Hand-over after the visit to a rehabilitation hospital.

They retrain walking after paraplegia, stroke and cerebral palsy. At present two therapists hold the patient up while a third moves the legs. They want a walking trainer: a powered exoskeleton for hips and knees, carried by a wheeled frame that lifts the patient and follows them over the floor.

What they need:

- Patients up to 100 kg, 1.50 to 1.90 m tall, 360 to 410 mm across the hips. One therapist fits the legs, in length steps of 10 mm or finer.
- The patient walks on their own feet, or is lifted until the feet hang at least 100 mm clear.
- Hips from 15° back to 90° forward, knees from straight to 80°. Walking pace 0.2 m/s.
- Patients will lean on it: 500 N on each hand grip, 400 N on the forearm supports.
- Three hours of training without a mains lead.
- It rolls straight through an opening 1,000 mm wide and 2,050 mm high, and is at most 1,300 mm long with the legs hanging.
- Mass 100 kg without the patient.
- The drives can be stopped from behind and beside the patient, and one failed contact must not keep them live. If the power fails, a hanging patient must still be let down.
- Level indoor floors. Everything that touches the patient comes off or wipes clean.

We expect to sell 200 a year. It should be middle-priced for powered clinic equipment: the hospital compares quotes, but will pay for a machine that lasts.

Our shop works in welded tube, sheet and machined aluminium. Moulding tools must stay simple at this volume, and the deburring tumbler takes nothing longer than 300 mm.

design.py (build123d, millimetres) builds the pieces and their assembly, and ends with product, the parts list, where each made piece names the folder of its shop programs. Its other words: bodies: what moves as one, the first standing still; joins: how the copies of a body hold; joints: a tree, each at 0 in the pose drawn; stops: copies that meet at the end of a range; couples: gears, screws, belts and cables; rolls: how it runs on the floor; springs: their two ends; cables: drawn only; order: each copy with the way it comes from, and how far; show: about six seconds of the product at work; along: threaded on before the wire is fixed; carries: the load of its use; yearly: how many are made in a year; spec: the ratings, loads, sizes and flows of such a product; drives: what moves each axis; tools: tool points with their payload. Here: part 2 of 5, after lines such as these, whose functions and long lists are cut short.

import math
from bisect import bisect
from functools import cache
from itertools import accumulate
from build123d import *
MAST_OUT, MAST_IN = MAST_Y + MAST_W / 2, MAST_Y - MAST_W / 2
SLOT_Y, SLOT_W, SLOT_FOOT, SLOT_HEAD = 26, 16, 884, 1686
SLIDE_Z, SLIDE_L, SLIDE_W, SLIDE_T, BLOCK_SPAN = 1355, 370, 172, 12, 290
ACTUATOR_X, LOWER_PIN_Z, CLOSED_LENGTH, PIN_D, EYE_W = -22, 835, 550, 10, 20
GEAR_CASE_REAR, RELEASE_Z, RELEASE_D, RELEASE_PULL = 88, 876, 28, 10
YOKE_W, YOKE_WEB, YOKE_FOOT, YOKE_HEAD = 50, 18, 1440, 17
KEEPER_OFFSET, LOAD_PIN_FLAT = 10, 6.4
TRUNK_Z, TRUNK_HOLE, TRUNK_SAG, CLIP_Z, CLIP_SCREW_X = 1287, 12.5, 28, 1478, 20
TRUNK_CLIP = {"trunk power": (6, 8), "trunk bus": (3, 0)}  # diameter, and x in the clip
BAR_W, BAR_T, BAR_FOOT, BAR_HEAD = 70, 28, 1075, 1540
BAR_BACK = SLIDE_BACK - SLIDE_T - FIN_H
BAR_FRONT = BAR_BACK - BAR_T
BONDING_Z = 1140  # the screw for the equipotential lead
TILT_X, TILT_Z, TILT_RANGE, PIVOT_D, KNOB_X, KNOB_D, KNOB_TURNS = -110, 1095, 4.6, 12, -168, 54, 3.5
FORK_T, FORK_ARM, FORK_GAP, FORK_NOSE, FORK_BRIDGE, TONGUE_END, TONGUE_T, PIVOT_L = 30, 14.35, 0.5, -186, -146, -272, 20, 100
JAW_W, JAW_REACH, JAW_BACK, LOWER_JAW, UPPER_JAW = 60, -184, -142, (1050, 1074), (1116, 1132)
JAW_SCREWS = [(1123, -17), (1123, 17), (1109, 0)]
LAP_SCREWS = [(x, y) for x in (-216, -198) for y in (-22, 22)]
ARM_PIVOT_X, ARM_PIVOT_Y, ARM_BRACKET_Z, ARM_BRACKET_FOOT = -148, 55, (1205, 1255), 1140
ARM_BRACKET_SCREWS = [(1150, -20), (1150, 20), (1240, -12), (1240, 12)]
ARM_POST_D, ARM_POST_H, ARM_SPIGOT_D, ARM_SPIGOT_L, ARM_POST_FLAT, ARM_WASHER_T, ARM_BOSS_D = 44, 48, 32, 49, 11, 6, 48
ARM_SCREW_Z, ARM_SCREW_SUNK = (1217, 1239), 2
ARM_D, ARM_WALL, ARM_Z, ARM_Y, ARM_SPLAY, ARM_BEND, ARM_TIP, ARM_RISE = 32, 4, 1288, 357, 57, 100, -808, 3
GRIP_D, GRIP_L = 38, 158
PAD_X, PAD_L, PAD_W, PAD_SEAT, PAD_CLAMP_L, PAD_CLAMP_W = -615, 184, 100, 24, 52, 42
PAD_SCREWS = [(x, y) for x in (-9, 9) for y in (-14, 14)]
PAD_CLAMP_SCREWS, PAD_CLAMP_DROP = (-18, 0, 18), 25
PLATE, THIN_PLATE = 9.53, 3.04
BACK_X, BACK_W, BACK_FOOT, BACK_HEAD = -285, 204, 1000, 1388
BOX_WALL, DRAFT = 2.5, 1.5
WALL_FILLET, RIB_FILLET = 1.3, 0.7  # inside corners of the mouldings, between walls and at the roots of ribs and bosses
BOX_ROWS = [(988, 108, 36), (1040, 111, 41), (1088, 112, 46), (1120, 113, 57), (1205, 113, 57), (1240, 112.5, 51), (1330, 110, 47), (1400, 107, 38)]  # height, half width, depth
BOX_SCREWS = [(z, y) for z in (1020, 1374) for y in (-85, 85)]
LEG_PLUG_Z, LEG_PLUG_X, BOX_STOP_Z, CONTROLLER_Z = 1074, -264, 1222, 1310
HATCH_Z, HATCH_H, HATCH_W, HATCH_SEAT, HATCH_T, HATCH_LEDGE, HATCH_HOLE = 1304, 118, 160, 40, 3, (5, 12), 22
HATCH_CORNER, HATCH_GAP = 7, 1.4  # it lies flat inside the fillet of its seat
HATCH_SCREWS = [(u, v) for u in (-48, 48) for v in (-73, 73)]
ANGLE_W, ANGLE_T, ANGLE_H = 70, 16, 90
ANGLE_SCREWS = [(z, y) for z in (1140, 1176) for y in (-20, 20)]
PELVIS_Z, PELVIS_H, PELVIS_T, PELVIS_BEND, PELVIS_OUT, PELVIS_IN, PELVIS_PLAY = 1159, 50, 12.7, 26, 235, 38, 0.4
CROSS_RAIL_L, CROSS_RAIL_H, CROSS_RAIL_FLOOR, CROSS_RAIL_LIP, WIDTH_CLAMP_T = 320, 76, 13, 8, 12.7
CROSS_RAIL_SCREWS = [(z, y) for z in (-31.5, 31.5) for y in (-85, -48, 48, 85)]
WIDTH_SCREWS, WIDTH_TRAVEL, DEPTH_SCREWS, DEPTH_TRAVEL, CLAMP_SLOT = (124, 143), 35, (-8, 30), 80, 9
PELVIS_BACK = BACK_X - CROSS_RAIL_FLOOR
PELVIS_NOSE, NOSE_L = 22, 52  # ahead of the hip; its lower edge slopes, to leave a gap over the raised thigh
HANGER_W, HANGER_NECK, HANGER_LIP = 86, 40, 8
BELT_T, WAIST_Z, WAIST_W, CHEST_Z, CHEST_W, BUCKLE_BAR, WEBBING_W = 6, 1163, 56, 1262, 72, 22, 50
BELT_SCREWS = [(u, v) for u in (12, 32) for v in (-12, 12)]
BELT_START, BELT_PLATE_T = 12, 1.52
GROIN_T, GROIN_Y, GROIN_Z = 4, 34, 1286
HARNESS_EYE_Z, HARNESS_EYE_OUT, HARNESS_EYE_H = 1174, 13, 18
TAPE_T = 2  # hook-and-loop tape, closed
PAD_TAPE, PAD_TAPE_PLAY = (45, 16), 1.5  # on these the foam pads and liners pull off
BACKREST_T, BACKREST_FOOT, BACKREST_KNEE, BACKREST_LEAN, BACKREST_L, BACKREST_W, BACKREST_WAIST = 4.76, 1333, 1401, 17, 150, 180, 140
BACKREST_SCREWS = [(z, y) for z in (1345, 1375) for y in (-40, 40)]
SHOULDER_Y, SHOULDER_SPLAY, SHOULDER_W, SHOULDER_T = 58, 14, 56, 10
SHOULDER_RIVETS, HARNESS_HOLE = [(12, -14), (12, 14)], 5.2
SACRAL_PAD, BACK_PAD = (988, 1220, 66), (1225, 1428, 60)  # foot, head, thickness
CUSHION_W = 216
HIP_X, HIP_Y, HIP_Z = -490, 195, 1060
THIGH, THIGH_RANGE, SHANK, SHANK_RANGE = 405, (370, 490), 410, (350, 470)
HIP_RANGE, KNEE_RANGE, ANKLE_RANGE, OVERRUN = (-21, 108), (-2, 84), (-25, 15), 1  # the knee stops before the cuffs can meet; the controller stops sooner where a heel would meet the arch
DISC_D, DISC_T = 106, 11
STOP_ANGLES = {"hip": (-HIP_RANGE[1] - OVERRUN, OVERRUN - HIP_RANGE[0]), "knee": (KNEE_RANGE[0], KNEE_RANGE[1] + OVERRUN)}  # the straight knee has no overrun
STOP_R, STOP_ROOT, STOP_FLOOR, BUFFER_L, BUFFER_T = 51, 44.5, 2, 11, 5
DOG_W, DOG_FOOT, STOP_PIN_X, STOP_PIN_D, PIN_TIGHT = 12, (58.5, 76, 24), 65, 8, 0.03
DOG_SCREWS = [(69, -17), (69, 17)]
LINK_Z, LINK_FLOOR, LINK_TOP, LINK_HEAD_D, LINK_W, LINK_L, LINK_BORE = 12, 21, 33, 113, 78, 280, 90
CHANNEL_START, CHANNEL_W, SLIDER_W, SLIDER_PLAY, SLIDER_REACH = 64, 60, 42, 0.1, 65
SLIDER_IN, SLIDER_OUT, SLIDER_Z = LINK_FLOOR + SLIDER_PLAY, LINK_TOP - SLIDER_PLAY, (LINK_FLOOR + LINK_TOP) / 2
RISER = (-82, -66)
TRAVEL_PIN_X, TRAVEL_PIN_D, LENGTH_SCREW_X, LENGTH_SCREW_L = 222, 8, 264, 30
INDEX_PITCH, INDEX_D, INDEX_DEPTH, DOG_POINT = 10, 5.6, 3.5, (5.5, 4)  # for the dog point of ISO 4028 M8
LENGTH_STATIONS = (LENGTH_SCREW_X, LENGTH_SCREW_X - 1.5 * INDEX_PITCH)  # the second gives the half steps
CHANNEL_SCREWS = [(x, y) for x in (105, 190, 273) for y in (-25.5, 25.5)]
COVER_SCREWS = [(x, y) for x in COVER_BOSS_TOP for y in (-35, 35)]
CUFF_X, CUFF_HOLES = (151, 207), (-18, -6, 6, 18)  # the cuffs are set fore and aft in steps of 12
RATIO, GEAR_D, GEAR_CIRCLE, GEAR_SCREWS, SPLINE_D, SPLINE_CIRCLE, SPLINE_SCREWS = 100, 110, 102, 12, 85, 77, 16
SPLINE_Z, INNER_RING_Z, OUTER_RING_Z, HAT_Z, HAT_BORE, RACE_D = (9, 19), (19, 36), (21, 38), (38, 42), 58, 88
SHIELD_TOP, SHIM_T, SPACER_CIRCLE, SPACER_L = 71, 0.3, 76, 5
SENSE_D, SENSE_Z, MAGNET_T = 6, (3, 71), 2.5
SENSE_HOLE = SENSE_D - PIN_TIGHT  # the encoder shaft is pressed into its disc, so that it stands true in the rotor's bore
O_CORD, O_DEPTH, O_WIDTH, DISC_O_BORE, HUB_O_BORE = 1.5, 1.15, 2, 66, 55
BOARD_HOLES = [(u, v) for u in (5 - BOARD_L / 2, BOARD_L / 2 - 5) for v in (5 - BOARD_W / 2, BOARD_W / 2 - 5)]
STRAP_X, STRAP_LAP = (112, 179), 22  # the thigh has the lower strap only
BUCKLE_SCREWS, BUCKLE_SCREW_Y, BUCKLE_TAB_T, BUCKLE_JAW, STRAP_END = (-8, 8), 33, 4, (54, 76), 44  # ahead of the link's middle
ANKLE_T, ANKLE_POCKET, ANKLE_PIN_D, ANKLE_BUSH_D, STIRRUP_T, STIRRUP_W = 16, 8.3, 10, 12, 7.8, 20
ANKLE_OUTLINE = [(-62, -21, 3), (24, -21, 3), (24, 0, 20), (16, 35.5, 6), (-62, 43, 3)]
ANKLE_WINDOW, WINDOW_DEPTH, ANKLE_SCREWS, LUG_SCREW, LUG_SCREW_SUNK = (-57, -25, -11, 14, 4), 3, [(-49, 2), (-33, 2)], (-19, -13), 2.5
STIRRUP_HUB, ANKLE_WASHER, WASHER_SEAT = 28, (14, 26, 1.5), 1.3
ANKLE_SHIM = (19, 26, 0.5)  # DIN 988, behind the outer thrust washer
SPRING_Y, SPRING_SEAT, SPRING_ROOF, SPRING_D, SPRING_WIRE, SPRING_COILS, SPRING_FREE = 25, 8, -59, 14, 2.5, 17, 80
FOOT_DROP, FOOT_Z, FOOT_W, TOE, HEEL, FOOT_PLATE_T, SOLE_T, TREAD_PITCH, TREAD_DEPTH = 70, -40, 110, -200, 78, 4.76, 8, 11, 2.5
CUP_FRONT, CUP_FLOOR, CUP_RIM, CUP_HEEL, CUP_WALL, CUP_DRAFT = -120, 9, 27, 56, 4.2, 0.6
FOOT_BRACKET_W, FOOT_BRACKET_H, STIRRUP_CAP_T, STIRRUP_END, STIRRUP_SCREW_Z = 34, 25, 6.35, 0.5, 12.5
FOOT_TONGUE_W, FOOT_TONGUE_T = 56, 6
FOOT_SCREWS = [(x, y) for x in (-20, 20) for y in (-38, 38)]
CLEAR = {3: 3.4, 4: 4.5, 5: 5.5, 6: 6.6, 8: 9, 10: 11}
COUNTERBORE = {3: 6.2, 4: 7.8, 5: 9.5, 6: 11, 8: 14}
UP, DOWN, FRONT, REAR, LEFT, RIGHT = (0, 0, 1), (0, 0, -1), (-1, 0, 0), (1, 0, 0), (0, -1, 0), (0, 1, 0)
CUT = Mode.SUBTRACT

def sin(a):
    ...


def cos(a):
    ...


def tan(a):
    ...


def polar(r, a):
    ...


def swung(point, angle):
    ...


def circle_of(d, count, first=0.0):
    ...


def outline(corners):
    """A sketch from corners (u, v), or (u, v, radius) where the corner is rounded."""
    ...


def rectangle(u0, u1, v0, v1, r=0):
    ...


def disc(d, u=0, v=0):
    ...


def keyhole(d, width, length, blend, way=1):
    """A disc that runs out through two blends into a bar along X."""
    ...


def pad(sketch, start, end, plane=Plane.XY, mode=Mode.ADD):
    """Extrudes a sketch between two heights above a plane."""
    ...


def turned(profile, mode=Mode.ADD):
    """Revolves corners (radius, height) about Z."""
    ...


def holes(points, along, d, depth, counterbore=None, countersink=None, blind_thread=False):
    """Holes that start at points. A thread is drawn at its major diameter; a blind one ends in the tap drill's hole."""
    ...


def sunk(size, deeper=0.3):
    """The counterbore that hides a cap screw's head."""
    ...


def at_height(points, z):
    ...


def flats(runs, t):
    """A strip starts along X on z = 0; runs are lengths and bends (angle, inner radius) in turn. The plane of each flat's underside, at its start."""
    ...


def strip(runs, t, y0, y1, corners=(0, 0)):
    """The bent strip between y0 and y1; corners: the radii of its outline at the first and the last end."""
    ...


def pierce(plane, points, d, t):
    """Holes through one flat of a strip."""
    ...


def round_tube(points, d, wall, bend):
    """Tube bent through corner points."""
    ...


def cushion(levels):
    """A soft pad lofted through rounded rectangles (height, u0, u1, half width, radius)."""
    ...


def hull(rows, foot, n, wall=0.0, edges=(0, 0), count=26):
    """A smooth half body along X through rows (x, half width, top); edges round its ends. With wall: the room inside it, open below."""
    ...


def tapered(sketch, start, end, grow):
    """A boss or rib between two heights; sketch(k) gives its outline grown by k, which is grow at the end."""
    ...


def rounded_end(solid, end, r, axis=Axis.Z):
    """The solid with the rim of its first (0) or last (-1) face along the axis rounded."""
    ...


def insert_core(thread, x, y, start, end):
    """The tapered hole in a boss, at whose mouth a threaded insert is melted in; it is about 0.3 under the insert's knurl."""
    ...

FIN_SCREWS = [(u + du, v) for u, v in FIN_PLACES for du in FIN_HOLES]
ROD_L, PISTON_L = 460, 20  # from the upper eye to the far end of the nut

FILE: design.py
@cache
def make_lowering_knob():
    """While it is pulled, the screw is free of the gear and the load runs down against a centrifugal brake. The origin is on the gear case."""
    r = RELEASE_D / 2
    with BuildPart() as knob:
        turned([(0, -30), (6, -30), (6, -26), (4, -26), (4, 1), (r, 1), (r, 10), (7, 13, 3), (7, 23, 3), (r, 26, 1), (r, 33, 3), (0, 33)])
    return knob.part


@cache
def make_actuator_rod():
    """The origin is the upper eye."""
    with BuildPart() as rod:
        turned([(0, -ROD_L), (17, -ROD_L), (17, PISTON_L - ROD_L), (14, PISTON_L - ROD_L), (14, -20), (0, -20)])
        pad(outline([(-12, -20), (-12, 14, 2), (12, 14, 2), (12, -20)]), -EYE_W / 2, EYE_W / 2, Plane.XZ)
        holes([(0, -EYE_W / 2, 0)], RIGHT, PIN_D + 0.1, EYE_W)
    return rod.part


@cache
def make_clevis_pin(grip, head):
    """Headed pin with a groove for a size 8 E-clip."""
    r = PIN_D / 2 - 0.02
    with BuildPart() as pin:
        turned([(0, head), (8, head), (8, 0), (r, 0), (r, -grip - 0.1), (4, -grip - 0.1), (4, -grip - 1.15), (r, -grip - 1.15), (r, -grip - 3), (r - 0.6, -grip - 3.6), (0, -grip - 3.6)])
    return pin.part


@cache
def make_load_pin():
    """A screw's head beside the flat keeps its gauges in line with the load."""
    with BuildPart() as pin:
        add(make_clevis_pin(YOKE_W, 14))
        pad(rectangle(LOAD_PIN_FLAT, 9, -8, 8), 0, 14, mode=CUT)
    return pin.part


@cache
def make_trunk_clip():
    """Holds the fixed end of the trunk's loop; X runs to the rear."""
    with BuildPart() as clip:
        pad(outline([(-4, 0), (CLIP_SCREW_X + 5, 0), (CLIP_SCREW_X + 5, 3), (13, 3), (13, 12, 3), (-4, 12, 3)]), -5, 5, Plane.XZ)
        for d, x in TRUNK_CLIP.values():
            holes([(x, -5, 7)], RIGHT, d, 10)
        holes([(CLIP_SCREW_X, 0, 0)], UP, CLEAR[3], 3)
    return clip.part


@cache
def make_e_clip():
    with BuildPart() as clip:
        pad(disc(16) - disc(8) - rectangle(0, 9, -3.3, 3.3), 0, 1)
    return clip.part


@cache
def make_limit_switch():
    with BuildPart() as switch:
        pad(rectangle(-18, 18, -6, 6, 2), 0, 3)
        pad(rectangle(-9, 9, -6, 6, 2), 3, MAST_IN - YOKE_W / 2 - 7)
        holes([(u, 0, 0) for u in (-14, 14)], UP, CLEAR[3], 3)
    return switch.part


# ---- Carriage ----
@cache
def make_carriage_bar():
    """X runs up from its foot, Z to the front."""
    with BuildPart() as bar:
        pad(rectangle(0, BAR_HEAD - BAR_FOOT, -BAR_W / 2, BAR_W / 2), 0, BAR_T)
        holes([(SLIDE_Z + u - BAR_FOOT, v, BAR_T) for u, v in FIN_SCREWS], DOWN, CLEAR[6], BAR_T, sunk(6, 1.5))
        holes([(z - BAR_FOOT, y, BAR_T) for z, y in ARM_BRACKET_SCREWS], DOWN, 8, BAR_T)
        holes([(z - BAR_FOOT, y, 0) for z, y in JAW_SCREWS], UP, CLEAR[8], BAR_T, sunk(8, 1))
        holes([(TRUNK_Z - BAR_FOOT, SLOT_Y, BAR_T)], DOWN, TRUNK_HOLE, BAR_T)
        holes([(TILT_Z - BAR_FOOT, -BAR_W / 2, BAR_BACK - TILT_X)], RIGHT, PIVOT_D, BAR_W)
        holes([(BONDING_Z - BAR_FOOT, -BAR_W / 2, BAR_T / 2)], RIGHT, 4, 9.5, blind_thread=True)
    return bar.part


@cache
def make_pelvis_bracket():
    """Two jaws that carry the tilt knobs. The origin is on the carriage's face at the height of the pivot."""
    x, z = lambda v: v - BAR_FRONT, lambda v: v - TILT_Z
    with BuildPart() as bracket:
        pad(outline([(x(JAW_REACH), z(LOWER_JAW[0]), 3), (0, z(LOWER_JAW[0]), 24), (0, z(UPPER_JAW[1]), 2), (x(JAW_REACH), z(UPPER_JAW[1]), 3), (x(JAW_REACH), z(UPPER_JAW[0]), 1),
                     (x(JAW_BACK), z(UPPER_JAW[0]), 8.5), (x(JAW_BACK), z(LOWER_JAW[1]), 8.5), (x(JAW_REACH), z(LOWER_JAW[1]), 1)]), -JAW_W / 2, JAW_W / 2, Plane.XZ)
        holes([(x(KNOB_X), 0, z(UPPER_JAW[1]))], DOWN, 10, UPPER_JAW[1] - UPPER_JAW[0])
        holes([(x(KNOB_X), 0, z(LOWER_JAW[0]))], UP, 10, LOWER_JAW[1] - LOWER_JAW[0])
        holes([(0, y, z(height)) for height, y in JAW_SCREWS[:2]], FRONT, 8, 18, blind_thread=True)
        holes([(0, y, z(height)) for height, y in JAW_SCREWS[2:]], FRONT, 8, BAR_FRONT - JAW_BACK + 3)
    return bracket.part


@cache
def make_tilt_fork():
    """The origin is on the pivot."""
    x, inner, h = lambda v: v - TILT_X, BAR_W / 2 + FORK_GAP, FORK_T / 2
    with BuildPart() as fork:
        half = [(x(TONGUE_END), -ANGLE_W / 2, 4), (x(FORK_NOSE), -ANGLE_W / 2, 7), (x(FORK_NOSE), -inner - FORK_ARM, 6), (h, -inner - FORK_ARM), (h, -inner), (x(FORK_BRIDGE), -inner, 7)]
        pad(outline(half + [(c[0], -c[1], *c[2:]) for c in half[::-1]]), -h, h)
        pad(rectangle(x(TONGUE_END) - 1, x(FORK_NOSE), -BAR_W, BAR_W), TONGUE_T - h, h, mode=CUT)
        pad(rectangle(0, h + 1, -h - 1, h + 1) - disc(FORK_T), -BAR_W, BAR_W, Plane.XZ, CUT)
        for side in (1, -1):
            holes([(0, side * (inner + FORK_ARM), 0)], (0, -side, 0), PIVOT_D, FORK_ARM)
        holes([(x(u), v, -h) for u, v in LAP_SCREWS], UP, CLEAR[8], TONGUE_T, sunk(8))
    return fork.part


@cache
def make_star_knob():
    """M10 stud; the origin is its tip."""
    with BuildPart() as knob:
        pad(disc(10), 0, 40)
        pad(disc(19), 40, 54)
        pad(disc(KNOB_D) - [disc(20, *p) for p in circle_of(KNOB_D + 10, 7)], 54, 68)
        chamfer(knob.edges().group_by(Axis.Z)[-1], 1.5)
    return knob.part


@cache
def make_armrest_bracket():
    """The origin is on the carriage's face, at the bracket's top."""
    reach, depth, foot = ARM_PIVOT_X - BAR_FRONT, ARM_BRACKET_Z[1] - ARM_BRACKET_Z[0], ARM_BRACKET_Z[1] - ARM_BRACKET_FOOT
    with BuildPart() as bracket:
        wide, front = ARM_PIVOT_Y + ARM_BOSS_D / 2, reach - ARM_BOSS_D / 2
        pad(rectangle(front, 0, -wide, wide, ARM_BOSS_D / 2), -depth, 0)
        pad(rectangle(-16, 0, -BAR_W / 2 + 2, BAR_W / 2 - 2), -foot, -depth)
        holes([(reach, y, 0) for y in (-ARM_PIVOT_Y, ARM_PIVOT_Y)], DOWN, ARM_SPIGOT_D, depth)
        holes([(-16, y, z - ARM_BRACKET_Z[1]) for z, y in ARM_BRACKET_SCREWS[:2]], REAR, CLEAR[8], 16)
        holes([(front, y, z - ARM_BRACKET_Z[1]) for z, y in ARM_BRACKET_SCREWS[2:]], REAR, CLEAR[8], -front, (COUNTERBORE[8], -front - 16))
        for side in (1, -1):
            x, y = polar(ARM_BOSS_D / 2, 180 - side * ARM_SPLAY)
            holes([(reach + x, side * ARM_PIVOT_Y + y, z - ARM_BRACKET_Z[1]) for z in ARM_SCREW_Z], (-x, -y, 0), CLEAR[8], 12, countersink=18 + 2 * ARM_SCREW_SUNK)
    return bracket.part


@cache
def make_armrest_post():
    """The origin is under its head; the tube is welded to the flat on +X. Two screws across the spigot keep it from turning."""
    r, s = ARM_POST_D / 2, ARM_SPIGOT_D / 2 - 0.05
    with BuildPart() as post:
        end = -ARM_WASHER_T - ARM_SPIGOT_L
        turned([(0, ARM_POST_H), (r - 2, ARM_POST_H), (r, ARM_POST_H - 2), (r, 0), (s, 0), (s, end + 1), (s - 1, end), (0, end)])
        pad(rectangle(ARM_POST_FLAT, r + 1, -r, r), 5, ARM_POST_H, mode=CUT)
        holes([(s, 0, z - ARM_BRACKET_Z[1] - ARM_WASHER_T) for z in ARM_SCREW_Z], FRONT, 8, 2 * s)
    return post.part


def washer(bore, d, t):
    with BuildPart() as ring:
        turned([(bore / 2, 0), (d / 2, 0), (d / 2, t), (bore / 2, t)])
    return ring.part


@cache
def make_thrust_washer():
    with BuildPart() as ring:
        r, bore = ARM_POST_D / 2, ARM_SPIGOT_D / 2 + 0.5
        turned([(bore, 0), (r, 0), (r, ARM_WASHER_T - 0.5), (r - 0.5, ARM_WASHER_T), (bore, ARM_WASHER_T)])
    return ring.part


ARM_OUT = (ARM_Y - ARM_PIVOT_Y) / sin(ARM_SPLAY)
ARM_RUN = ARM_PIVOT_X - ARM_OUT * cos(ARM_SPLAY) - ARM_TIP
ARM_PATH = [(ARM_POST_FLAT, 0, 0), (ARM_OUT, 0, 0), (ARM_OUT + ARM_RUN * cos(ARM_SPLAY), ARM_RUN * sin(ARM_SPLAY), 0)]


@cache
def make_armrest_tube():
    with BuildPart() as tube:
        round_tube(ARM_PATH, ARM_D, ARM_WALL, ARM_BEND)
    return tube.part


@cache
def make_grip():
    with BuildPart() as grip:
        turned([(ARM_D / 2, -GRIP_L), (GRIP_D / 2, -GRIP_L, 2), (GRIP_D / 2, 8, 9), (0, 8), (0, 0), (ARM_D / 2, 0)])
    return grip.part


@cache
def make_pad_clamp():
    """A slit collar along X."""
    w, lug, bottom = PAD_CLAMP_W / 2, 12, -PAD_CLAMP_DROP - 7
    with BuildPart() as clamp:
        pad(outline([(-w, PAD_SEAT), (-w, -10, 8), (-lug, -18, 10), (-lug, bottom, 2), (lug, bottom, 2), (lug, -18, 10), (w, -10, 8), (w, PAD_SEAT)]), -PAD_CLAMP_L / 2, PAD_CLAMP_L / 2,
            Plane.YZ)
        holes([(-PAD_CLAMP_L / 2, 0, 0)], REAR, ARM_D + 0.25, PAD_CLAMP_L)
        pad(rectangle(-2.5, 2.5, bottom, 0), -PAD_CLAMP_L / 2, PAD_CLAMP_L / 2, Plane.YZ, CUT)
        holes([(x, -lug, -PAD_CLAMP_DROP - 1) for x in PAD_CLAMP_SCREWS], RIGHT, CLEAR[5], lug)
        holes([(x, lug, -PAD_CLAMP_DROP - 1) for x in PAD_CLAMP_SCREWS], LEFT, 5, lug)
        holes(at_height(PAD_SCREWS, PAD_SEAT), DOWN, 4, 9, blind_thread=True)
    return clamp.part


@cache
def make_pad_plate():
    with BuildPart() as plate:
        pad(rectangle(-PAD_L / 2 + 2, PAD_L / 2 - 2, -PAD_W / 2 + 2, PAD_W / 2 - 2, 30), 0, THIN_PLATE)
        holes(at_height(PAD_SCREWS, THIN_PLATE), DOWN, CLEAR[4], THIN_PLATE)
    return plate.part


def drafted(u0, u1, v0, v1, depth, r=3):
    """A recess in the back of a moulded pad."""
    return Solid.make_loft([Plane.XY.offset(z) * rectangle(u0 + k, u1 - k, v0 + k, v1 - k, r).outer_wire() for z, k in ((0, 0), (depth, depth * tan(3)))])


def tape_recesses(points):
    """The recesses in the back of a pad for its hook-and-loop tapes."""
    u, v = (size / 2 + PAD_TAPE_PLAY for size in PAD_TAPE)
    return [(x - u, x + u, y - v, y + v, TAPE_T) for x, y in points]


@cache
def forearm_cushion():
    l, w = PAD_L / 2, PAD_W / 2
    with BuildPart() as foam:
        cushion([(0, -l, l, w + 0.3, 32), (10, 1 - l, l - 0.4, w, 32), (20, 12 - l, l - 2, w - 0.5, 32), (32, 22 - l, l - 5, w - 2, 32), (44, 30 - l, l - 11, w - 5, 31),
                 (52, 44 - l, l - 22, w - 13, 30)])
        pad(outline([(-34, 60), (-27, 20, 22), (27, 20, 22), (34, 60)]), -l - 5, l + 5, Plane.YZ, CUT)  # the trough for the forearm
    return foam.part


FOREARM_TAPES = [(u, v) for u in (-45, 45) for v in (-30, 30)]
FOREARM_RECESSES = [(-15, 15, -20, 20, 3), *tape_recesses(FOREARM_TAPES)]


@cache
def make_forearm_pad():
    with BuildPart() as foam:
        add(forearm_cushion())
        add([drafted(*r) for r in FOREARM_RECESSES], mode=CUT)
    return foam.part


FOREARM_STRAP_RUNS, FOREARM_STRAP = [28, (90, 26), PAD_W - 52, (90, 26), 28], (4, 84)


@cache
def make_forearm_strap():
    with BuildPart() as strap:
        strip(FOREARM_STRAP_RUNS, FOREARM_STRAP[0], -FOREARM_STRAP[1] / 2, FOREARM_STRAP[1] / 2, (10, 10))
    return strap.part


# ---- Back unit. Flat pieces have X up, Y to the right and Z to the front ----
ANGLE_FOOT = TILT_Z - FORK_T / 2 + TONGUE_T


@cache
def make_back_bracket():
    """The origin is its lower edge on the back plate."""
    length = FORK_NOSE - 1 - BACK_X - PLATE
    with BuildPart() as bracket:
        pad(outline([(0, 0), (length, 0), (length, ANGLE_T, 3), (ANGLE_T, ANGLE_T, 12), (ANGLE_T, ANGLE_H, 3), (0, ANGLE_H)]), -ANGLE_W / 2, ANGLE_W / 2, Plane.XZ)
        holes([(ANGLE_T, y, z - ANGLE_FOOT) for z, y in ANGLE_SCREWS], FRONT, CLEAR[8], ANGLE_T)
        holes([(x - BACK_X - PLATE, y, 0) for x, y in LAP_SCREWS], UP, 8, ANGLE_T)
    return bracket.part


CHEST_SCREWS = [(CHEST_Z + v, side * (BELT_START + u)) for side in (-1, 1) for u, v in BELT_SCREWS]


@cache
def make_back_plate():
    with BuildPart() as plate:
        place = lambda points: [(z - BACK_FOOT, y, PLATE) for z, y in points]
        pad(rectangle(0, BACK_HEAD - BACK_FOOT, -BACK_W / 2, BACK_W / 2, 14), 0, PLATE)
        for z0, z1, half in ((1030, 1090, 68), (1206, 1236, 80), (1288, 1328, 80)):  # lightening windows
            pad(rectangle(z0 - BACK_FOOT, z1 - BACK_FOOT, -half, half, 12), 0, PLATE, mode=CUT)
        holes(place(ANGLE_SCREWS), DOWN, 8, PLATE)
        holes(place([(PELVIS_Z + z, y) for z, y in CROSS_RAIL_SCREWS]), DOWN, CLEAR[6], PLATE)
        holes(place(BOX_SCREWS), DOWN, 4.8, PLATE, countersink=9.2)
        holes(place(BACKREST_SCREWS + CHEST_SCREWS), DOWN, 5, PLATE)
        holes(place([(CONTROLLER_Z + v, u) for u, v in BOARD_HOLES]), DOWN, 3, PLATE)
    return plate.part


# The back box has X up from its foot, and Z to the rear from the back plate's front face.
BOX_FULLNESS, BOX_PORT_D, BOX_BOSS, BOX_FOOT = 9, 12.3, 4, BOX_ROWS[0][0]
BOX_SECTIONS = [(z - BOX_FOOT, half, depth) for z, half, depth in BOX_ROWS]
BOX_PORTS = {"left": (LEG_PLUG_Z, 1), "right": (LEG_PLUG_Z, -1), "stop": (BOX_STOP_Z, 1)}


def box_size(z):
    """Half width and depth of the back box at a height."""
    a, b = next(pair for pair in zip(BOX_ROWS, BOX_ROWS[1:]) if pair[1][0] >= z)
    return [u + (v - u) * (z - a[0]) / (b[0] - a[0]) for u, v in zip(a[1:], b[1:])]


def port_plane(z, side):
    """The flat seat of a socket or button on the side of the back box; X runs to the rear."""
    return Plane((z - BOX_FOOT, side * round(box_size(z)[0] + 0.2, 1), LEG_PLUG_X - BACK_X), (0, -side * sin(DRAFT), cos(DRAFT)), (0, side * cos(DRAFT), sin(DRAFT)))


def hatch_outline(grow=0.0):
    return Pos(HATCH_Z - BOX_FOOT, 0) * rectangle(-HATCH_H / 2 - grow, HATCH_H / 2 + grow, -HATCH_W / 2 - grow, HATCH_W / 2 + grow, HATCH_CORNER + grow)


HATCH_PLACES = [(HATCH_Z - BOX_FOOT + u, v) for u, v in HATCH_SCREWS]


@cache
def box_skin():
    with BuildPart() as skin:
        add(hull(BOX_SECTIONS, 0, BOX_FULLNESS, edges=(9, 9), count=48))
        for port in BOX_PORTS.values():
            pad(outline([(-25, -11.5), (11, -10.5, 10), (11, 10.5, 10), (-25, 11.5)]), -2, 0, port_plane(*port))
        split(bisect_by=Plane.XY)
        add(rounded_end(tapered(lambda k: hatch_outline(HATCH_GAP + k), HATCH_SEAT, 60, 0.6), 0, WALL_FILLET), mode=CUT)
        add([insert_core(3, u, v, -HATCH_SEAT, 7 - HATCH_SEAT).mirror(Plane.XY) for u, v in HATCH_PLACES], mode=CUT)
    return skin.part


@cache
def box_room():
    with BuildPart() as room:
        add(hull(BOX_SECTIONS, 0, BOX_FULLNESS, BOX_WALL, (9, 9), 48))
        add(rounded_end(tapered(lambda k: hatch_outline(HATCH_GAP + BOX_WALL + k), HATCH_SEAT - BOX_WALL, 60, 0.6), 0, WALL_FILLET + BOX_WALL), mode=CUT)
        add([tapered(lambda k: disc(9.5 + 2 * k, z - BOX_FOOT, y), PLATE, 60, 0.6) for z, y in BOX_SCREWS], mode=CUT)
        *bosses, well = room.faces().sort_by(lambda face: len(face.inner_wires()))[-1].inner_wires().sort_by(SortBy.LENGTH)
        fillet(well.edges(), WALL_FILLET)
        fillet([edge for root in bosses for edge in root.edges()], RIB_FILLET)
        add([insert_core(4, z - BOX_FOOT, y, PLATE, box_size(z)[1] - 5) for z, y in BOX_SCREWS])
        for u, v in HATCH_PLACES:
            add(tapered(lambda k: disc(8 + 2 * k, u, v), HATCH_SEAT - 9, HATCH_SEAT - 1, 0.25), mode=CUT)
        for port in BOX_PORTS.values():
            pad(outline([(-11, -10), (40, -11.5), (40, 11.5), (-11, 10)]), -BOX_BOSS, 5, port_plane(*port), CUT)
    return room.part


def box_windows():
    """For the tilt fork, and under the hatch."""
    low, h, w = ANGLE_FOOT - TONGUE_T - BOX_FOOT, HATCH_H / 2 - HATCH_LEDGE[0], HATCH_W / 2 - HATCH_LEDGE[1]
    fork = rectangle(low - 1.5, ANGLE_FOOT + ANGLE_T - BOX_FOOT + 1.5, -ANGLE_W / 2 - 1.5, ANGLE_W / 2 + 1.5, 2)
    return [Solid.extrude(Plane.XY.offset(30) * opening, (0, 0, 40)) for opening in (fork, Pos(HATCH_Z - BOX_FOOT, 0) * rectangle(-h, h, -w, w, 3))]


@cache
def make_back_box():
    with BuildPart() as box:
        add(box_skin())
        add([box_room(), *box_windows()], mode=CUT)
        for port in BOX_PORTS.values():
            holes([port_plane(*port).origin], -port_plane(*port).z_dir, BOX_PORT_D, BOX_BOSS + 1)
    return box.part


@cache
def make_service_hatch():
    """The trunk is plugged in through its opening, and the controller board comes out through it."""
    with BuildPart() as hatch:
        pad(hatch_outline(), 0, HATCH_T)
        holes(at_height(HATCH_PLACES, 0), UP, CLEAR[3] + 0.4, HATCH_T)
        holes([(TRUNK_Z - BOX_FOOT, -SLOT_Y, 0)], UP, HATCH_HOLE, HATCH_T)
    return hatch.part


@cache
def make_cross_rail():
    with BuildPart() as rail:
        top = CROSS_RAIL_FLOOR + CROSS_RAIL_LIP
        pad(rectangle(-CROSS_RAIL_H / 2, CROSS_RAIL_H / 2, -CROSS_RAIL_L / 2, CROSS_RAIL_L / 2, 5), 0, top)
        pad(rectangle(-(PELVIS_H + PELVIS_PLAY) / 2, (PELVIS_H + PELVIS_PLAY) / 2, -CROSS_RAIL_L, CROSS_RAIL_L), CROSS_RAIL_FLOOR, top, mode=CUT)
        holes(at_height(CROSS_RAIL_SCREWS, top), DOWN, 6, top)
        holes([(0, side * y, CROSS_RAIL_FLOOR) for y in WIDTH_SCREWS for side in (1, -1)], DOWN, CLEAR[8], CROSS_RAIL_FLOOR)
    return rail.part


PELVIS_RUNS = [PELVIS_OUT - PELVIS_T - PELVIS_BEND - PELVIS_IN, (90, PELVIS_BEND), PELVIS_BACK - PELVIS_T - PELVIS_BEND - HIP_X + PELVIS_NOSE]


@cache
def make_left_pelvis_arm():
    """Y is up."""
    with BuildPart() as arm:
        across, forward = flats(PELVIS_RUNS, PELVIS_T)
        strip(PELVIS_RUNS, PELVIS_T, -PELVIS_H / 2, PELVIS_H / 2, (4, 4))
        end, hip, low = PELVIS_RUNS[2], PELVIS_RUNS[2] - PELVIS_NOSE, -PELVIS_H / 2
        pad(outline([(end - NOSE_L, low), (end, low + NOSE_L * tan(HIP_RANGE[1] - 90), 4), (end, 0), (end + 1, 0), (end + 1, low - 1), (end - NOSE_L, low - 1)]), 0, PELVIS_T, forward, CUT)
        for plane, a, b in ((across, WIDTH_SCREWS[0] - WIDTH_TRAVEL - PELVIS_IN, WIDTH_SCREWS[1] + WIDTH_TRAVEL - PELVIS_IN),
                            (forward, hip - DEPTH_SCREWS[1] - DEPTH_TRAVEL, hip - DEPTH_SCREWS[0])):
            pad(rectangle(a - 4.1, b + 4.1, -CLAMP_SLOT / 2, CLAMP_SLOT / 2, CLAMP_SLOT / 2), 0, PELVIS_T, plane, CUT)
    return arm.part


@cache
def make_right_pelvis_arm():
    return mirror(make_left_pelvis_arm(), Plane.XZ)


WAIST_SCREWS = [(WAIST_Z - PELVIS_Z + v, side * (BELT_START + u)) for side in (-1, 1) for u, v in BELT_SCREWS]


@cache
def make_width_clamp():
    """Its screws come from behind, beside the back box, so that the width is set with the patient in place."""
    with BuildPart() as plate:
        pad(rectangle(-PELVIS_H / 2, PELVIS_H / 2, -CROSS_RAIL_L / 2, CROSS_RAIL_L / 2, 5), 0, WIDTH_CLAMP_T)
        holes([(0, side * y, WIDTH_CLAMP_T) for y in WIDTH_SCREWS for side in (1, -1)], DOWN, 8, WIDTH_CLAMP_T)
        holes(at_height(WAIST_SCREWS, WIDTH_CLAMP_T), DOWN, 5, WIDTH_CLAMP_T)
    return plate.part


@cache
def make_depth_clamp():
    with BuildPart() as plate:
        pad(rectangle(-PELVIS_H / 2 - 7, PELVIS_H / 2 + 7, -HANGER_W / 2, HANGER_W / 2, 6), 0, PLATE)
        holes([(0, y, PLATE) for y in DEPTH_SCREWS], DOWN, CLEAR[8], PLATE, countersink=18)
    return plate.part


BACKREST_RUNS = [BACKREST_KNEE - BACKREST_FOOT, (-BACKREST_LEAN, 40), BACKREST_L - 20]
SHOULDER_RUNS = [26, (132, 12), 84, (43, 40), 82, (-10, 150), 110, (-4, 150), 110]


def shoulder_plane(side):
    """Where a shoulder strap lies on the rear of the backrest, before it turns over the top."""
    leaning, along = flats(BACKREST_RUNS, BACKREST_T)[1], Vector(cos(SHOULDER_SPLAY), -side * sin(SHOULDER_SPLAY), 0)
    return Plane(leaning.location * Plane(Vector(BACKREST_L, side * SHOULDER_Y, -SHOULDER_T) - along * SHOULDER_RUNS[0], along, UP).location)


@cache
def make_backrest():
    w, waist = BACKREST_W / 2, BACKREST_WAIST / 2
    upright, leaning = flats(BACKREST_RUNS, BACKREST_T)
    ear = lambda y: BACKREST_L + (y - SHOULDER_Y) * tan(SHOULDER_SPLAY)
    with BuildPart() as rest:
        strip(BACKREST_RUNS, BACKREST_T, -waist, waist)
        half = [(0, waist), (60, w, 80), (ear(w), w, 6), (ear(24), 24, 20)]
        pad(outline(half + [(c[0], -c[1], *c[2:]) for c in half[::-1]]), 0, BACKREST_T, leaning)
        for side in (1, -1):
            pad(outline([(-1, side * (waist - 15)), (BACKREST_RUNS[0] - 8, side * (waist + 1)), (-1, side * (waist + 1))]), 0, BACKREST_T, upright, CUT)
            for y0, y1, spread in ((5, 17, 6), (27, 37, 14), (47, 57, 20)):
                pad(outline([(20, side * y0, 4), (88, side * (y0 + spread * 0.6), 4), (88, side * (y1 + spread), 4), (20, side * y1, 4)]), 0, BACKREST_T, leaning, CUT)
            pad(rectangle(98, 119, side * 8, side * 76, 8), 0, BACKREST_T, leaning, CUT)
            pierce(shoulder_plane(side).offset(SHOULDER_T), SHOULDER_RIVETS, HARNESS_HOLE, BACKREST_T)
        pierce(upright, [(z - BACKREST_FOOT, y) for z, y in BACKREST_SCREWS], CLEAR[5], BACKREST_T)
    return rest.part


@cache
def make_shoulder_strap():
    """The hook tape on its free end closes on the chest belt's loop-pile cover. It keeps the trunk upright, and carries no weight."""
    with BuildPart() as strap:
        strip(SHOULDER_RUNS, SHOULDER_T, -SHOULDER_W / 2, SHOULDER_W / 2, (4, 24))
        pierce(Plane.XY, SHOULDER_RIVETS, HARNESS_HOLE, SHOULDER_T)
    return strap.part


@cache
def make_strap_slide():
    w = SHOULDER_W / 2
    with BuildPart() as slide:
        pad(rectangle(-w - 1.5, w + 1.5, -1.2, SHOULDER_T + 1.2, 2) - rectangle(-w, w, 0.3, SHOULDER_T - 0.3), -5, 5, Plane.YZ)
    return slide.part


def belt_runs(half, depth, back_bend, front_bend):
    """From the back round to the buckle, about its bar, and back along the inside: the tail that lets the belt out."""
    side, front = depth - 2 * BELT_T - back_bend - front_bend, half - BELT_T - front_bend - BUCKLE_BAR
    return [half - BELT_T - back_bend - BELT_START, (90, back_bend), side, (90, front_bend), front, (180, BELT_T), front, (-90, front_bend - 3 * BELT_T), side]


WAIST_X, WAIST_DEPTH, CHEST_DEPTH = PELVIS_BACK - PELVIS_T - WIDTH_CLAMP_T, 243, 205
WAIST_RUNS, CHEST_RUNS = belt_runs(148, WAIST_DEPTH, 26, 90), belt_runs(132, CHEST_DEPTH, 16, 88)


def padded_strip(runs, t, width, padded, bare, corners):
    """Webbing that is padded to a greater width over its first runs; bare: how much of the last of these is left without."""
    strip(runs[:padded], t, -width / 2, width / 2, (corners[0], 0))
    end = runs[padded - 1]
    for side in (1, -1):
        taper = [(end - bare - 7, width / 2), (end - bare, WEBBING_W / 2), (end - bare, 0), (end + 1, 0), (end + 1, width / 2)]
        pad(outline([(u, side * v) for u, v in taper]), 0, t, flats(runs[:padded], t)[-1], CUT)
    strip(runs, t, -WEBBING_W / 2, WEBBING_W / 2, (0, corners[1]))


def belt(runs, width):
    with BuildPart() as half:
        padded_strip(runs, BELT_T, width, 5, 8, (3, 8))
        pierce(Plane.XY, BELT_SCREWS, CLEAR[5], BELT_T)
    return half.part


@cache
def make_waist_belt():
    return belt(WAIST_RUNS, WAIST_W)


@cache
def make_chest_belt():
    return belt(CHEST_RUNS, CHEST_W)


# The groin straps carry the patient. Each hangs from the back plate, under the chest belt's screws, passes under the crotch, and is hooked into the lifting ring on the hanger.
GROIN_RUNS = [GROIN_Z - SACRAL_PAD[1] - 2 * GROIN_T - 0.5, (90, GROIN_T), SACRAL_PAD[2] - BELT_T - 2 * GROIN_T - 12, (-90, 12), 210, (180, GROIN_T), 210, (-180, GROIN_T), 135, (180, GROIN_T), 100]


@cache
def make_groin_strap():
    with BuildPart() as strap:
        strip(GROIN_RUNS, GROIN_T, -WEBBING_W / 2, WEBBING_W / 2, (5, 5))
        pierce(Plane.XY, [(GROIN_Z - z, y - GROIN_Y) for z, y in CHEST_SCREWS if y > 0], CLEAR[5], GROIN_T)
    return strap.part


@cache
def make_snap_hook():
    """The origin is in the adjuster's bar, round which the webbing is drawn tight."""
    w = WEBBING_W / 2
    with BuildPart() as hook:
        half = [(-16, -w - 5, 4), (15, -w - 5, 6), (27, -8, 8), (40, -17, 10), (80, -17, 16)]
        pad(outline(half + [(x, -y, r) for x, y, r in half[::-1]]), -3, 3)
        pad(rectangle(42, 72, -10, 10, 9), -3, 3, mode=CUT)
        pad(rectangle(0, 2 * GROIN_T + 0.1, -w, w), -3, 3, mode=CUT)
        pad(rectangle(-12, GROIN_T, -GROIN_T, GROIN_T, GROIN_T), -w, w, Plane.XZ)
    return hook.part


@cache
def make_belt_plate():
    """Clamps the end of a belt, and of the groin strap that lies on it, over its whole face."""
    with BuildPart() as plate:
        (u0, v0), (u1, v1) = BELT_SCREWS[0], BELT_SCREWS[-1]
        pad(rectangle(u0 - 7, u1 + 7, v0 - 7, v1 + 7, 4), 0, BELT_PLATE_T)
        holes(at_height(BELT_SCREWS, 0), UP, CLEAR[5], BELT_PLATE_T)
    return plate.part


@cache
def make_buckle():
    """Each half of a belt is drawn tight round one of its bars, which locks it."""
    w, reach, middle = WEBBING_W / 2, BUCKLE_BAR + 7, -2 * BELT_T
    with BuildPart() as buckle:
        pad(rectangle(-reach, reach, middle - 7, 4, 6), -w - 4, w + 4, Plane.YZ)
        pad(rectangle(-w - 4, w + 4, -0.5, 0.5), 3, 4, mode=CUT)
        for side in (1, -1):
            pad(rectangle(side * (BUCKLE_BAR + middle - 1), side * (reach + 1), middle - 8, 0) - disc(2 * BELT_T, side * BUCKLE_BAR, middle), -w, w, Plane.YZ, CUT)
    return buckle.part


@cache
def make_tape(length, width):
    """Hook tape and loop tape, closed on each other."""
    with BuildPart() as tape:
        pad(rectangle(-length / 2, length / 2, -width / 2, width / 2, 2), 0, TAPE_T)
    return tape.part


def back_cushion(foot, head, t):
    l, w = head - foot, CUSHION_W / 2
    with BuildPart() as foam:
        cushion([(t * h, k, l - k, w - k, 44 - k / 2) for h, k in ((0, 0), (0.25, 0.8), (0.5, 2), (0.7, 4.5), (0.87, 10), (1, 22))])
    return foam.part


SACRAL_TAPES, BACK_TAPES = [(87, -86), (87, 86)], [(110, -92.5), (110, 92.5)]  # beside the back plate's windows
SACRAL_RECESSES = [(PELVIS_Z - CROSS_RAIL_H / 2 - 4 - SACRAL_PAD[0], PELVIS_Z + CROSS_RAIL_H / 2 + 4 - SACRAL_PAD[0], -130, 130, 49.5), *tape_recesses(SACRAL_TAPES)]
BACK_RECESSES = [(-8, CHEST_Z + CHEST_W / 2 + 2 - BACK_PAD[0], -130, 130, 15), (BACKREST_FOOT - 2 - BACK_PAD[0], BACK_PAD[1] + 8 - BACK_PAD[0], -84, 84, 14),
                 *tape_recesses(BACK_TAPES)]


@cache
def make_sacral_pad():
    with BuildPart() as foam:
        add(back_cushion(*SACRAL_PAD))
        add([drafted(*r) for r in SACRAL_RECESSES], mode=CUT)
    return foam.part


@cache
def make_back_pad():
    with BuildPart() as foam:
        add(back_cushion(*BACK_PAD))
        add([drafted(*r) for r in BACK_RECESSES], mode=CUT)
    return foam.part


# ---- Legs; each is drawn for the left side ----
SPLINE_HOLES, GEAR_HOLES, SPACER_HOLES = circle_of(SPLINE_CIRCLE, SPLINE_SCREWS, 180 / SPLINE_SCREWS), circle_of(GEAR_CIRCLE, GEAR_SCREWS, 180 / GEAR_SCREWS), circle_of(SPACER_CIRCLE, 4, 45)


def joint_disc(first, last):
    """The face that carries a circular spline, and the step in its rim in which the link's dog runs between two buffers."""
    wall, tip, ends = DOG_W / 2 + BUFFER_T, STOP_R + BUFFER_L / 2, ((first, -1), (last, 1))
    for angle, side in ends:
        ear = [(STOP_ROOT, wall, 0), (tip, wall, 0), (tip - 2.5, wall + 8.5, 4), (STOP_ROOT - 1, wall + 19, 0)]
        pad(outline([(*swung((x, side * y), angle), r) for x, y, r in ear]), 0, DISC_T)
    inner, outer = ([swung((math.sqrt(r**2 - wall**2), side * wall), angle) for angle, side in ends] for r in (STOP_ROOT, tip + 2))
    arcs = [Edge.make_three_point_arc(a, polar(r, (first + last) / 2), b) for (a, b), r in ((inner, STOP_ROOT), (outer, tip + 2))]
    recess = Face(Wire([*arcs, *map(Edge.make_line, inner, outer)]))
    pad(recess.fillet_2d(1.7, recess.vertices().sort_by_distance((0, 0, 0))[:2]), STOP_FLOOR, DISC_T, mode=CUT)
    pad(disc(SPLINE_D), SPLINE_Z[0], DISC_T, mode=CUT)
    groove = DISC_O_BORE + O_CORD
    pad(disc(groove + O_WIDTH) - disc(groove - O_WIDTH), SPLINE_Z[0] - O_DEPTH, SPLINE_Z[0], mode=CUT)
    holes(at_height(SPLINE_HOLES, 0), UP, CLEAR[4], SPLINE_Z[0], sunk(4))
    holes([(0, 0, SPLINE_Z[0])], DOWN, SENSE_D - 0.2, SPLINE_Z[0] - SENSE_Z[0] + 0.6, (SENSE_HOLE, SPLINE_Z[0] - SENSE_Z[0]))


HANGER_DROP, HANGER_SEAT = PELVIS_Z - HIP_Z, PELVIS_OUT - PELVIS_T - HIP_Y

@cache
def make_left_hanger():
    half = PELVIS_H / 2 + HANGER_LIP
    with BuildPart() as hanger:
        pad(keyhole(DISC_D, HANGER_NECK, HANGER_DROP, 12, -1), 0, DISC_T)
        pad(rectangle(-HANGER_DROP - half, -HANGER_DROP + half, -HANGER_W / 2, HANGER_W / 2, 6), 0, HANGER_SEAT + HANGER_LIP)
        pad(rectangle(-HANGER_DROP - (PELVIS_H + PELVIS_PLAY) / 2, -HANGER_DROP + (PELVIS_H + PELVIS_PLAY) / 2, -HANGER_W, HANGER_W), HANGER_SEAT, HANGER_SEAT + HANGER_LIP, mode=CUT)
        fillet([e for e in hanger.edges().filter_by(Axis.Z) if abs(e.center().X + HANGER_DROP - half) < 0.01 and abs(e.center().Y) < HANGER_NECK * 0.7], 5)
        joint_disc(*STOP_ANGLES["hip"])
        holes([(-HANGER_DROP, y, HANGER_SEAT) for y in DEPTH_SCREWS], DOWN, 8, 16, blind_thread=True)
        holes([(HIP_Z - HARNESS_EYE_Z, -HANGER_W / 2, HARNESS_EYE_OUT)], RIGHT, 8, 16, blind_thread=True)
    return hanger.part


@cache
def make_right_hanger():
    return mirror(make_left_hanger(), Plane.XZ)


@cache
def make_link():
    """Thigh and shank alike: the ring that carries the gear, and the channel in which the slider runs."""
    with BuildPart() as link:
        pad(keyhole(LINK_HEAD_D, LINK_W, 245, 25), LINK_Z, LINK_FLOOR)
        pad(outline([(245, -LINK_W / 2), (LINK_L, -CHANNEL_W / 2), (LINK_L, CHANNEL_W / 2), (245, LINK_W / 2)]), LINK_Z, LINK_FLOOR)
        pad(disc(LINK_HEAD_D) - disc(GEAR_D), LINK_FLOOR, LINK_FLOOR + 1.5)
        for side in (1, -1):
            pad(rectangle(CHANNEL_START + 4, LINK_L, side * (SLIDER_W / 2 + SLIDER_PLAY), side * CHANNEL_W / 2), LINK_FLOOR, LINK_TOP)
            holes([(x, side * CHANNEL_W / 2, SLIDER_Z) for x in LENGTH_STATIONS], (0, -side, 0), 8, (CHANNEL_W - SLIDER_W) / 2)
        pad(disc(LINK_BORE), LINK_Z, LINK_FLOOR, mode=CUT)
        holes(at_height(GEAR_HOLES, LINK_FLOOR), DOWN, 4, LINK_FLOOR - LINK_Z)
        holes([(STOP_PIN_X, 0, LINK_FLOOR)], DOWN, STOP_PIN_D - PIN_TIGHT, LINK_FLOOR - LINK_Z)
        holes([(TRAVEL_PIN_X, 0, LINK_FLOOR)], DOWN, TRAVEL_PIN_D - PIN_TIGHT, LINK_FLOOR - LINK_Z)
        buckles = [(x + u, side * BUCKLE_SCREW_Y) for x in STRAP_X for u in BUCKLE_SCREWS for side in (1, -1)]
        holes(at_height([(x, y) for x in CUFF_X for y in CUFF_HOLES] + buckles + DOG_SCREWS, LINK_FLOOR), DOWN, 5, LINK_FLOOR - LINK_Z)
        holes(at_height(CHANNEL_SCREWS, LINK_TOP), DOWN, 4, 9, blind_thread=True)
        holes(at_height(COVER_SCREWS, LINK_Z), UP, CLEAR[3], LINK_FLOOR - LINK_Z, sunk(3))
    return link.part


@cache
def make_stop_dog():
    (near, far, w), nose = DOG_FOOT, DOG_W / 2
    with BuildPart() as dog:
        half = [(STOP_ROOT + 0.6, -nose, 1), (near, -nose, 1.5), (near, -w, 4), (far, -w, 4)]
        pad(outline(half + [(x, -y, r) for x, y, r in half[::-1]]), 0, PLATE)
        holes([(STOP_PIN_X, 0, 0)], UP, STOP_PIN_D, PLATE)
        holes(at_height(DOG_SCREWS, 0), UP, CLEAR[5], PLATE)
    return dog.part


@cache
def make_stop_buffer():
    with BuildPart() as buffer:
        pad(rectangle(-BUFFER_L / 2, BUFFER_L / 2, -BUFFER_T / 2, BUFFER_T / 2), 0, DISC_T - STOP_FLOOR)
    return buffer.part


@cache
def make_channel_lid():
    with BuildPart() as lid:
        pad(rectangle(CHANNEL_SCREWS[0][0] - 10, LINK_L - 0.5, -CHANNEL_W / 2 - 0.5, CHANNEL_W / 2 + 0.5, 4), 0, THIN_PLATE)
        holes(at_height(CHANNEL_SCREWS, 0), UP, CLEAR[4], THIN_PLATE)
    return lid.part


def slider_bar(length, lengths, end):
    """The bar that runs in the link above, with the slot whose ends stop it at the travel pin, and in its front edge the holes in which the length screw locks it."""
    pad(outline([(SLIDER_REACH - lengths[0], -SLIDER_W / 2, 4), (end, -SLIDER_W / 2), (end, SLIDER_W / 2), (SLIDER_REACH - lengths[0], SLIDER_W / 2, 4)]), SLIDER_IN, SLIDER_OUT)
    r = TRAVEL_PIN_D / 2 + 0.1
    pad(rectangle(TRAVEL_PIN_X - lengths[1] - r, TRAVEL_PIN_X - lengths[0] + r, -r, r, r), SLIDER_IN, SLIDER_OUT, mode=CUT)
    steps = range(lengths[0] + (length - lengths[0]) % INDEX_PITCH, lengths[1] + 2 * INDEX_PITCH, INDEX_PITCH)
    holes([(LENGTH_SCREW_X - step, -SLIDER_W / 2, SLIDER_Z) for step in steps], RIGHT, INDEX_D, INDEX_DEPTH)


@cache
def make_left_thigh_slider():
    """The origin is on the knee axis."""
    with BuildPart() as slider:
        pad(keyhole(DISC_D, SLIDER_W, -RISER[0], 12, -1), 0, DISC_T)
        pad(rectangle(*RISER, -SLIDER_W / 2, SLIDER_W / 2), DISC_T, SLIDER_OUT)
        slider_bar(THIGH, THIGH_RANGE, RISER[0])
        joint_disc(*STOP_ANGLES["knee"])
    return slider.part


@cache
def make_right_thigh_slider():
    return mirror(make_left_thigh_slider(), Plane.XZ)


def washer_seat():
    return disc(ANKLE_WASHER[1] + 0.4) - disc(ANKLE_WASHER[0] - 0.4)


def spring_channel():
    half, mouth = SPRING_D / 2 + 0.6, ANKLE_OUTLINE[1][0]
    return outline([(mouth, SPRING_Y - half), (SPRING_ROOF, SPRING_Y - half, 1.7), (SPRING_ROOF, SPRING_Y + half, 1.7), (mouth, SPRING_Y + half)])


SPRING_PROUD = (SPRING_D - ANKLE_POCKET) / 2 + 0.45  # how much deeper than the pocket its channel is, to each side


@cache
def make_left_shank_slider():
    """The origin is on the ankle axis."""
    with BuildPart() as slider:
        top = ANKLE_OUTLINE[0][0]
        pad(outline([(top, -SLIDER_W / 2), *ANKLE_OUTLINE[1:]]), SLIDER_IN, SLIDER_OUT)
        slider_bar(SHANK, SHANK_RANGE, top)
        fillet([e for e in slider.edges().filter_by(Axis.Z) if abs(e.center().X - top) < 0.01 and abs(e.center().Y - SLIDER_W / 2) < 0.01], 3.5)
        pad(spring_channel(), SLIDER_OUT - SPRING_PROUD, SLIDER_OUT, mode=CUT)
        pad(washer_seat(), SLIDER_OUT - WASHER_SEAT, SLIDER_OUT, mode=CUT)
        holes([(0, 0, SLIDER_OUT)], DOWN, 8, SLIDER_OUT - SLIDER_IN)
        holes([(*LUG_SCREW, SLIDER_OUT)], DOWN, 4, SLIDER_OUT - SLIDER_IN)
        holes(at_height(ANKLE_SCREWS, SLIDER_OUT), DOWN, 5, SLIDER_OUT - SLIDER_IN)
    return slider.part


@cache
def make_right_shank_slider():
    return mirror(make_left_shank_slider(), Plane.XZ)


@cache
def make_left_ankle_housing():
    """The pocket's walls stop the stirrup at both ends of its swing; the channel guides the spring. A thrust washer on each side of the hub takes the foot's tilt."""
    toe_up, toe_down, w = -ANKLE_RANGE[1], -ANKLE_RANGE[0], STIRRUP_W / 2
    with BuildPart() as housing:
        pad(outline(ANKLE_OUTLINE), 0, ANKLE_T)
        pad(outline([swung((40, -w), toe_up), swung((0, -w), toe_up), (0, 0), swung((SPRING_SEAT, 0), toe_down), swung((SPRING_SEAT, 50), toe_down), (40, 50)]), 0, ANKLE_POCKET, mode=CUT)
        pad(disc(STIRRUP_HUB + 1.6), 0, ANKLE_POCKET, mode=CUT)
        pad(washer_seat(), ANKLE_POCKET, ANKLE_POCKET + WASHER_SEAT + ANKLE_SHIM[2], mode=CUT)
        pad(spring_channel(), 0, ANKLE_POCKET + SPRING_PROUD, mode=CUT)
        pad(rectangle(*ANKLE_WINDOW), ANKLE_T - WINDOW_DEPTH, ANKLE_T, mode=CUT)
        holes([(0, 0, ANKLE_T)], DOWN, ANKLE_PIN_D, ANKLE_T)
        holes(at_height(ANKLE_SCREWS, ANKLE_T - WINDOW_DEPTH), DOWN, CLEAR[5], ANKLE_T, sunk(5))
        holes([(*LUG_SCREW, ANKLE_T)], DOWN, CLEAR[4], ANKLE_T, (COUNTERBORE[4], LUG_SCREW_SUNK))
    return housing.part


@cache
def make_right_ankle_housing():
    return mirror(make_left_ankle_housing(), Plane.XZ)


@cache
def make_stirrup():
    w, end, arm = STIRRUP_W / 2, FOOT_DROP - STIRRUP_END, SPRING_Y + 12
    with BuildPart() as stirrup:
        pad(outline([(0, -w), (end, -w, 1), (end, w, 1), (SPRING_SEAT + 13, w, 6), (SPRING_SEAT + 6, arm, 2), (SPRING_SEAT, arm, 1), (SPRING_SEAT, 0)]), 0, STIRRUP_T)
        pad(disc(STIRRUP_HUB), 0, STIRRUP_T)
        holes([(0, 0, 0)], UP, ANKLE_BUSH_D, STIRRUP_T)
        holes([(FOOT_DROP - STIRRUP_SCREW_Z, 0, 0)], UP, CLEAR[8], STIRRUP_T)
    return stirrup.part


@cache
def make_ankle_spring():
    return washer(SPRING_D - 2 * SPRING_WIRE, SPRING_D, SPRING_SEAT - SPRING_ROOF)


# The foot's pieces have X to the rear and Z up, from the foot plate's top under the ankle.
STIRRUP_Z = SLIDER_OUT + (ANKLE_POCKET - STIRRUP_T) / 2
FOOT_SLOT = STIRRUP_Z - FOOT_Z
BRACKET_FACE = FOOT_SLOT + STIRRUP_T - 0.3


@cache
def make_foot_bracket():
    """The stirrup lies in a groove, whose walls take the foot's moment; it stands a little proud, so that the cap clamps it."""
    w, tongue, edge, groove = FOOT_BRACKET_W / 2, FOOT_TONGUE_W / 2, FOOT_W / 2, STIRRUP_W / 2 + 0.1
    with BuildPart() as bracket:
        pad(outline([(-tongue, 0.5 - edge, 3), (tongue, 0.5 - edge, 3), (tongue, edge, 6), (w, BRACKET_FACE), (-w, BRACKET_FACE), (-tongue, edge, 6)]), 0, FOOT_TONGUE_T)
        pad(rectangle(-w, w, edge + 0.5, BRACKET_FACE), FOOT_TONGUE_T, FOOT_BRACKET_H)
        pad(rectangle(-groove, groove, FOOT_SLOT, BRACKET_FACE), 0, FOOT_BRACKET_H, mode=CUT)
        holes([(0, FOOT_SLOT, STIRRUP_SCREW_Z)], LEFT, 8, FOOT_SLOT - edge)
        holes(at_height(FOOT_SCREWS, FOOT_TONGUE_T), DOWN, 5, FOOT_TONGUE_T)
    return bracket.part


@cache
def make_stirrup_cap():
    with BuildPart() as cap:
        pad(rectangle(-FOOT_BRACKET_W / 2, FOOT_BRACKET_W / 2, -FOOT_BRACKET_H / 2, FOOT_BRACKET_H / 2, 2), 0, STIRRUP_CAP_T)
        holes([(0, 0, STIRRUP_CAP_T)], DOWN, CLEAR[8], STIRRUP_CAP_T, countersink=18)
    return cap.part


def foot_outline(inset=0.0, front=None):
    w = FOOT_W / 2 - inset
    toe = [(front, w, 4), (front, -w, 4)] if front else [(CUP_FRONT - 30, w, 120), (TOE + inset, w * 0.7, 34), (TOE + inset, -w * 0.7, 34), (CUP_FRONT - 30, -w, 120)]
    return outline([(HEEL - inset, -w, w - 2), (HEEL - inset, w, w - 2), *toe])
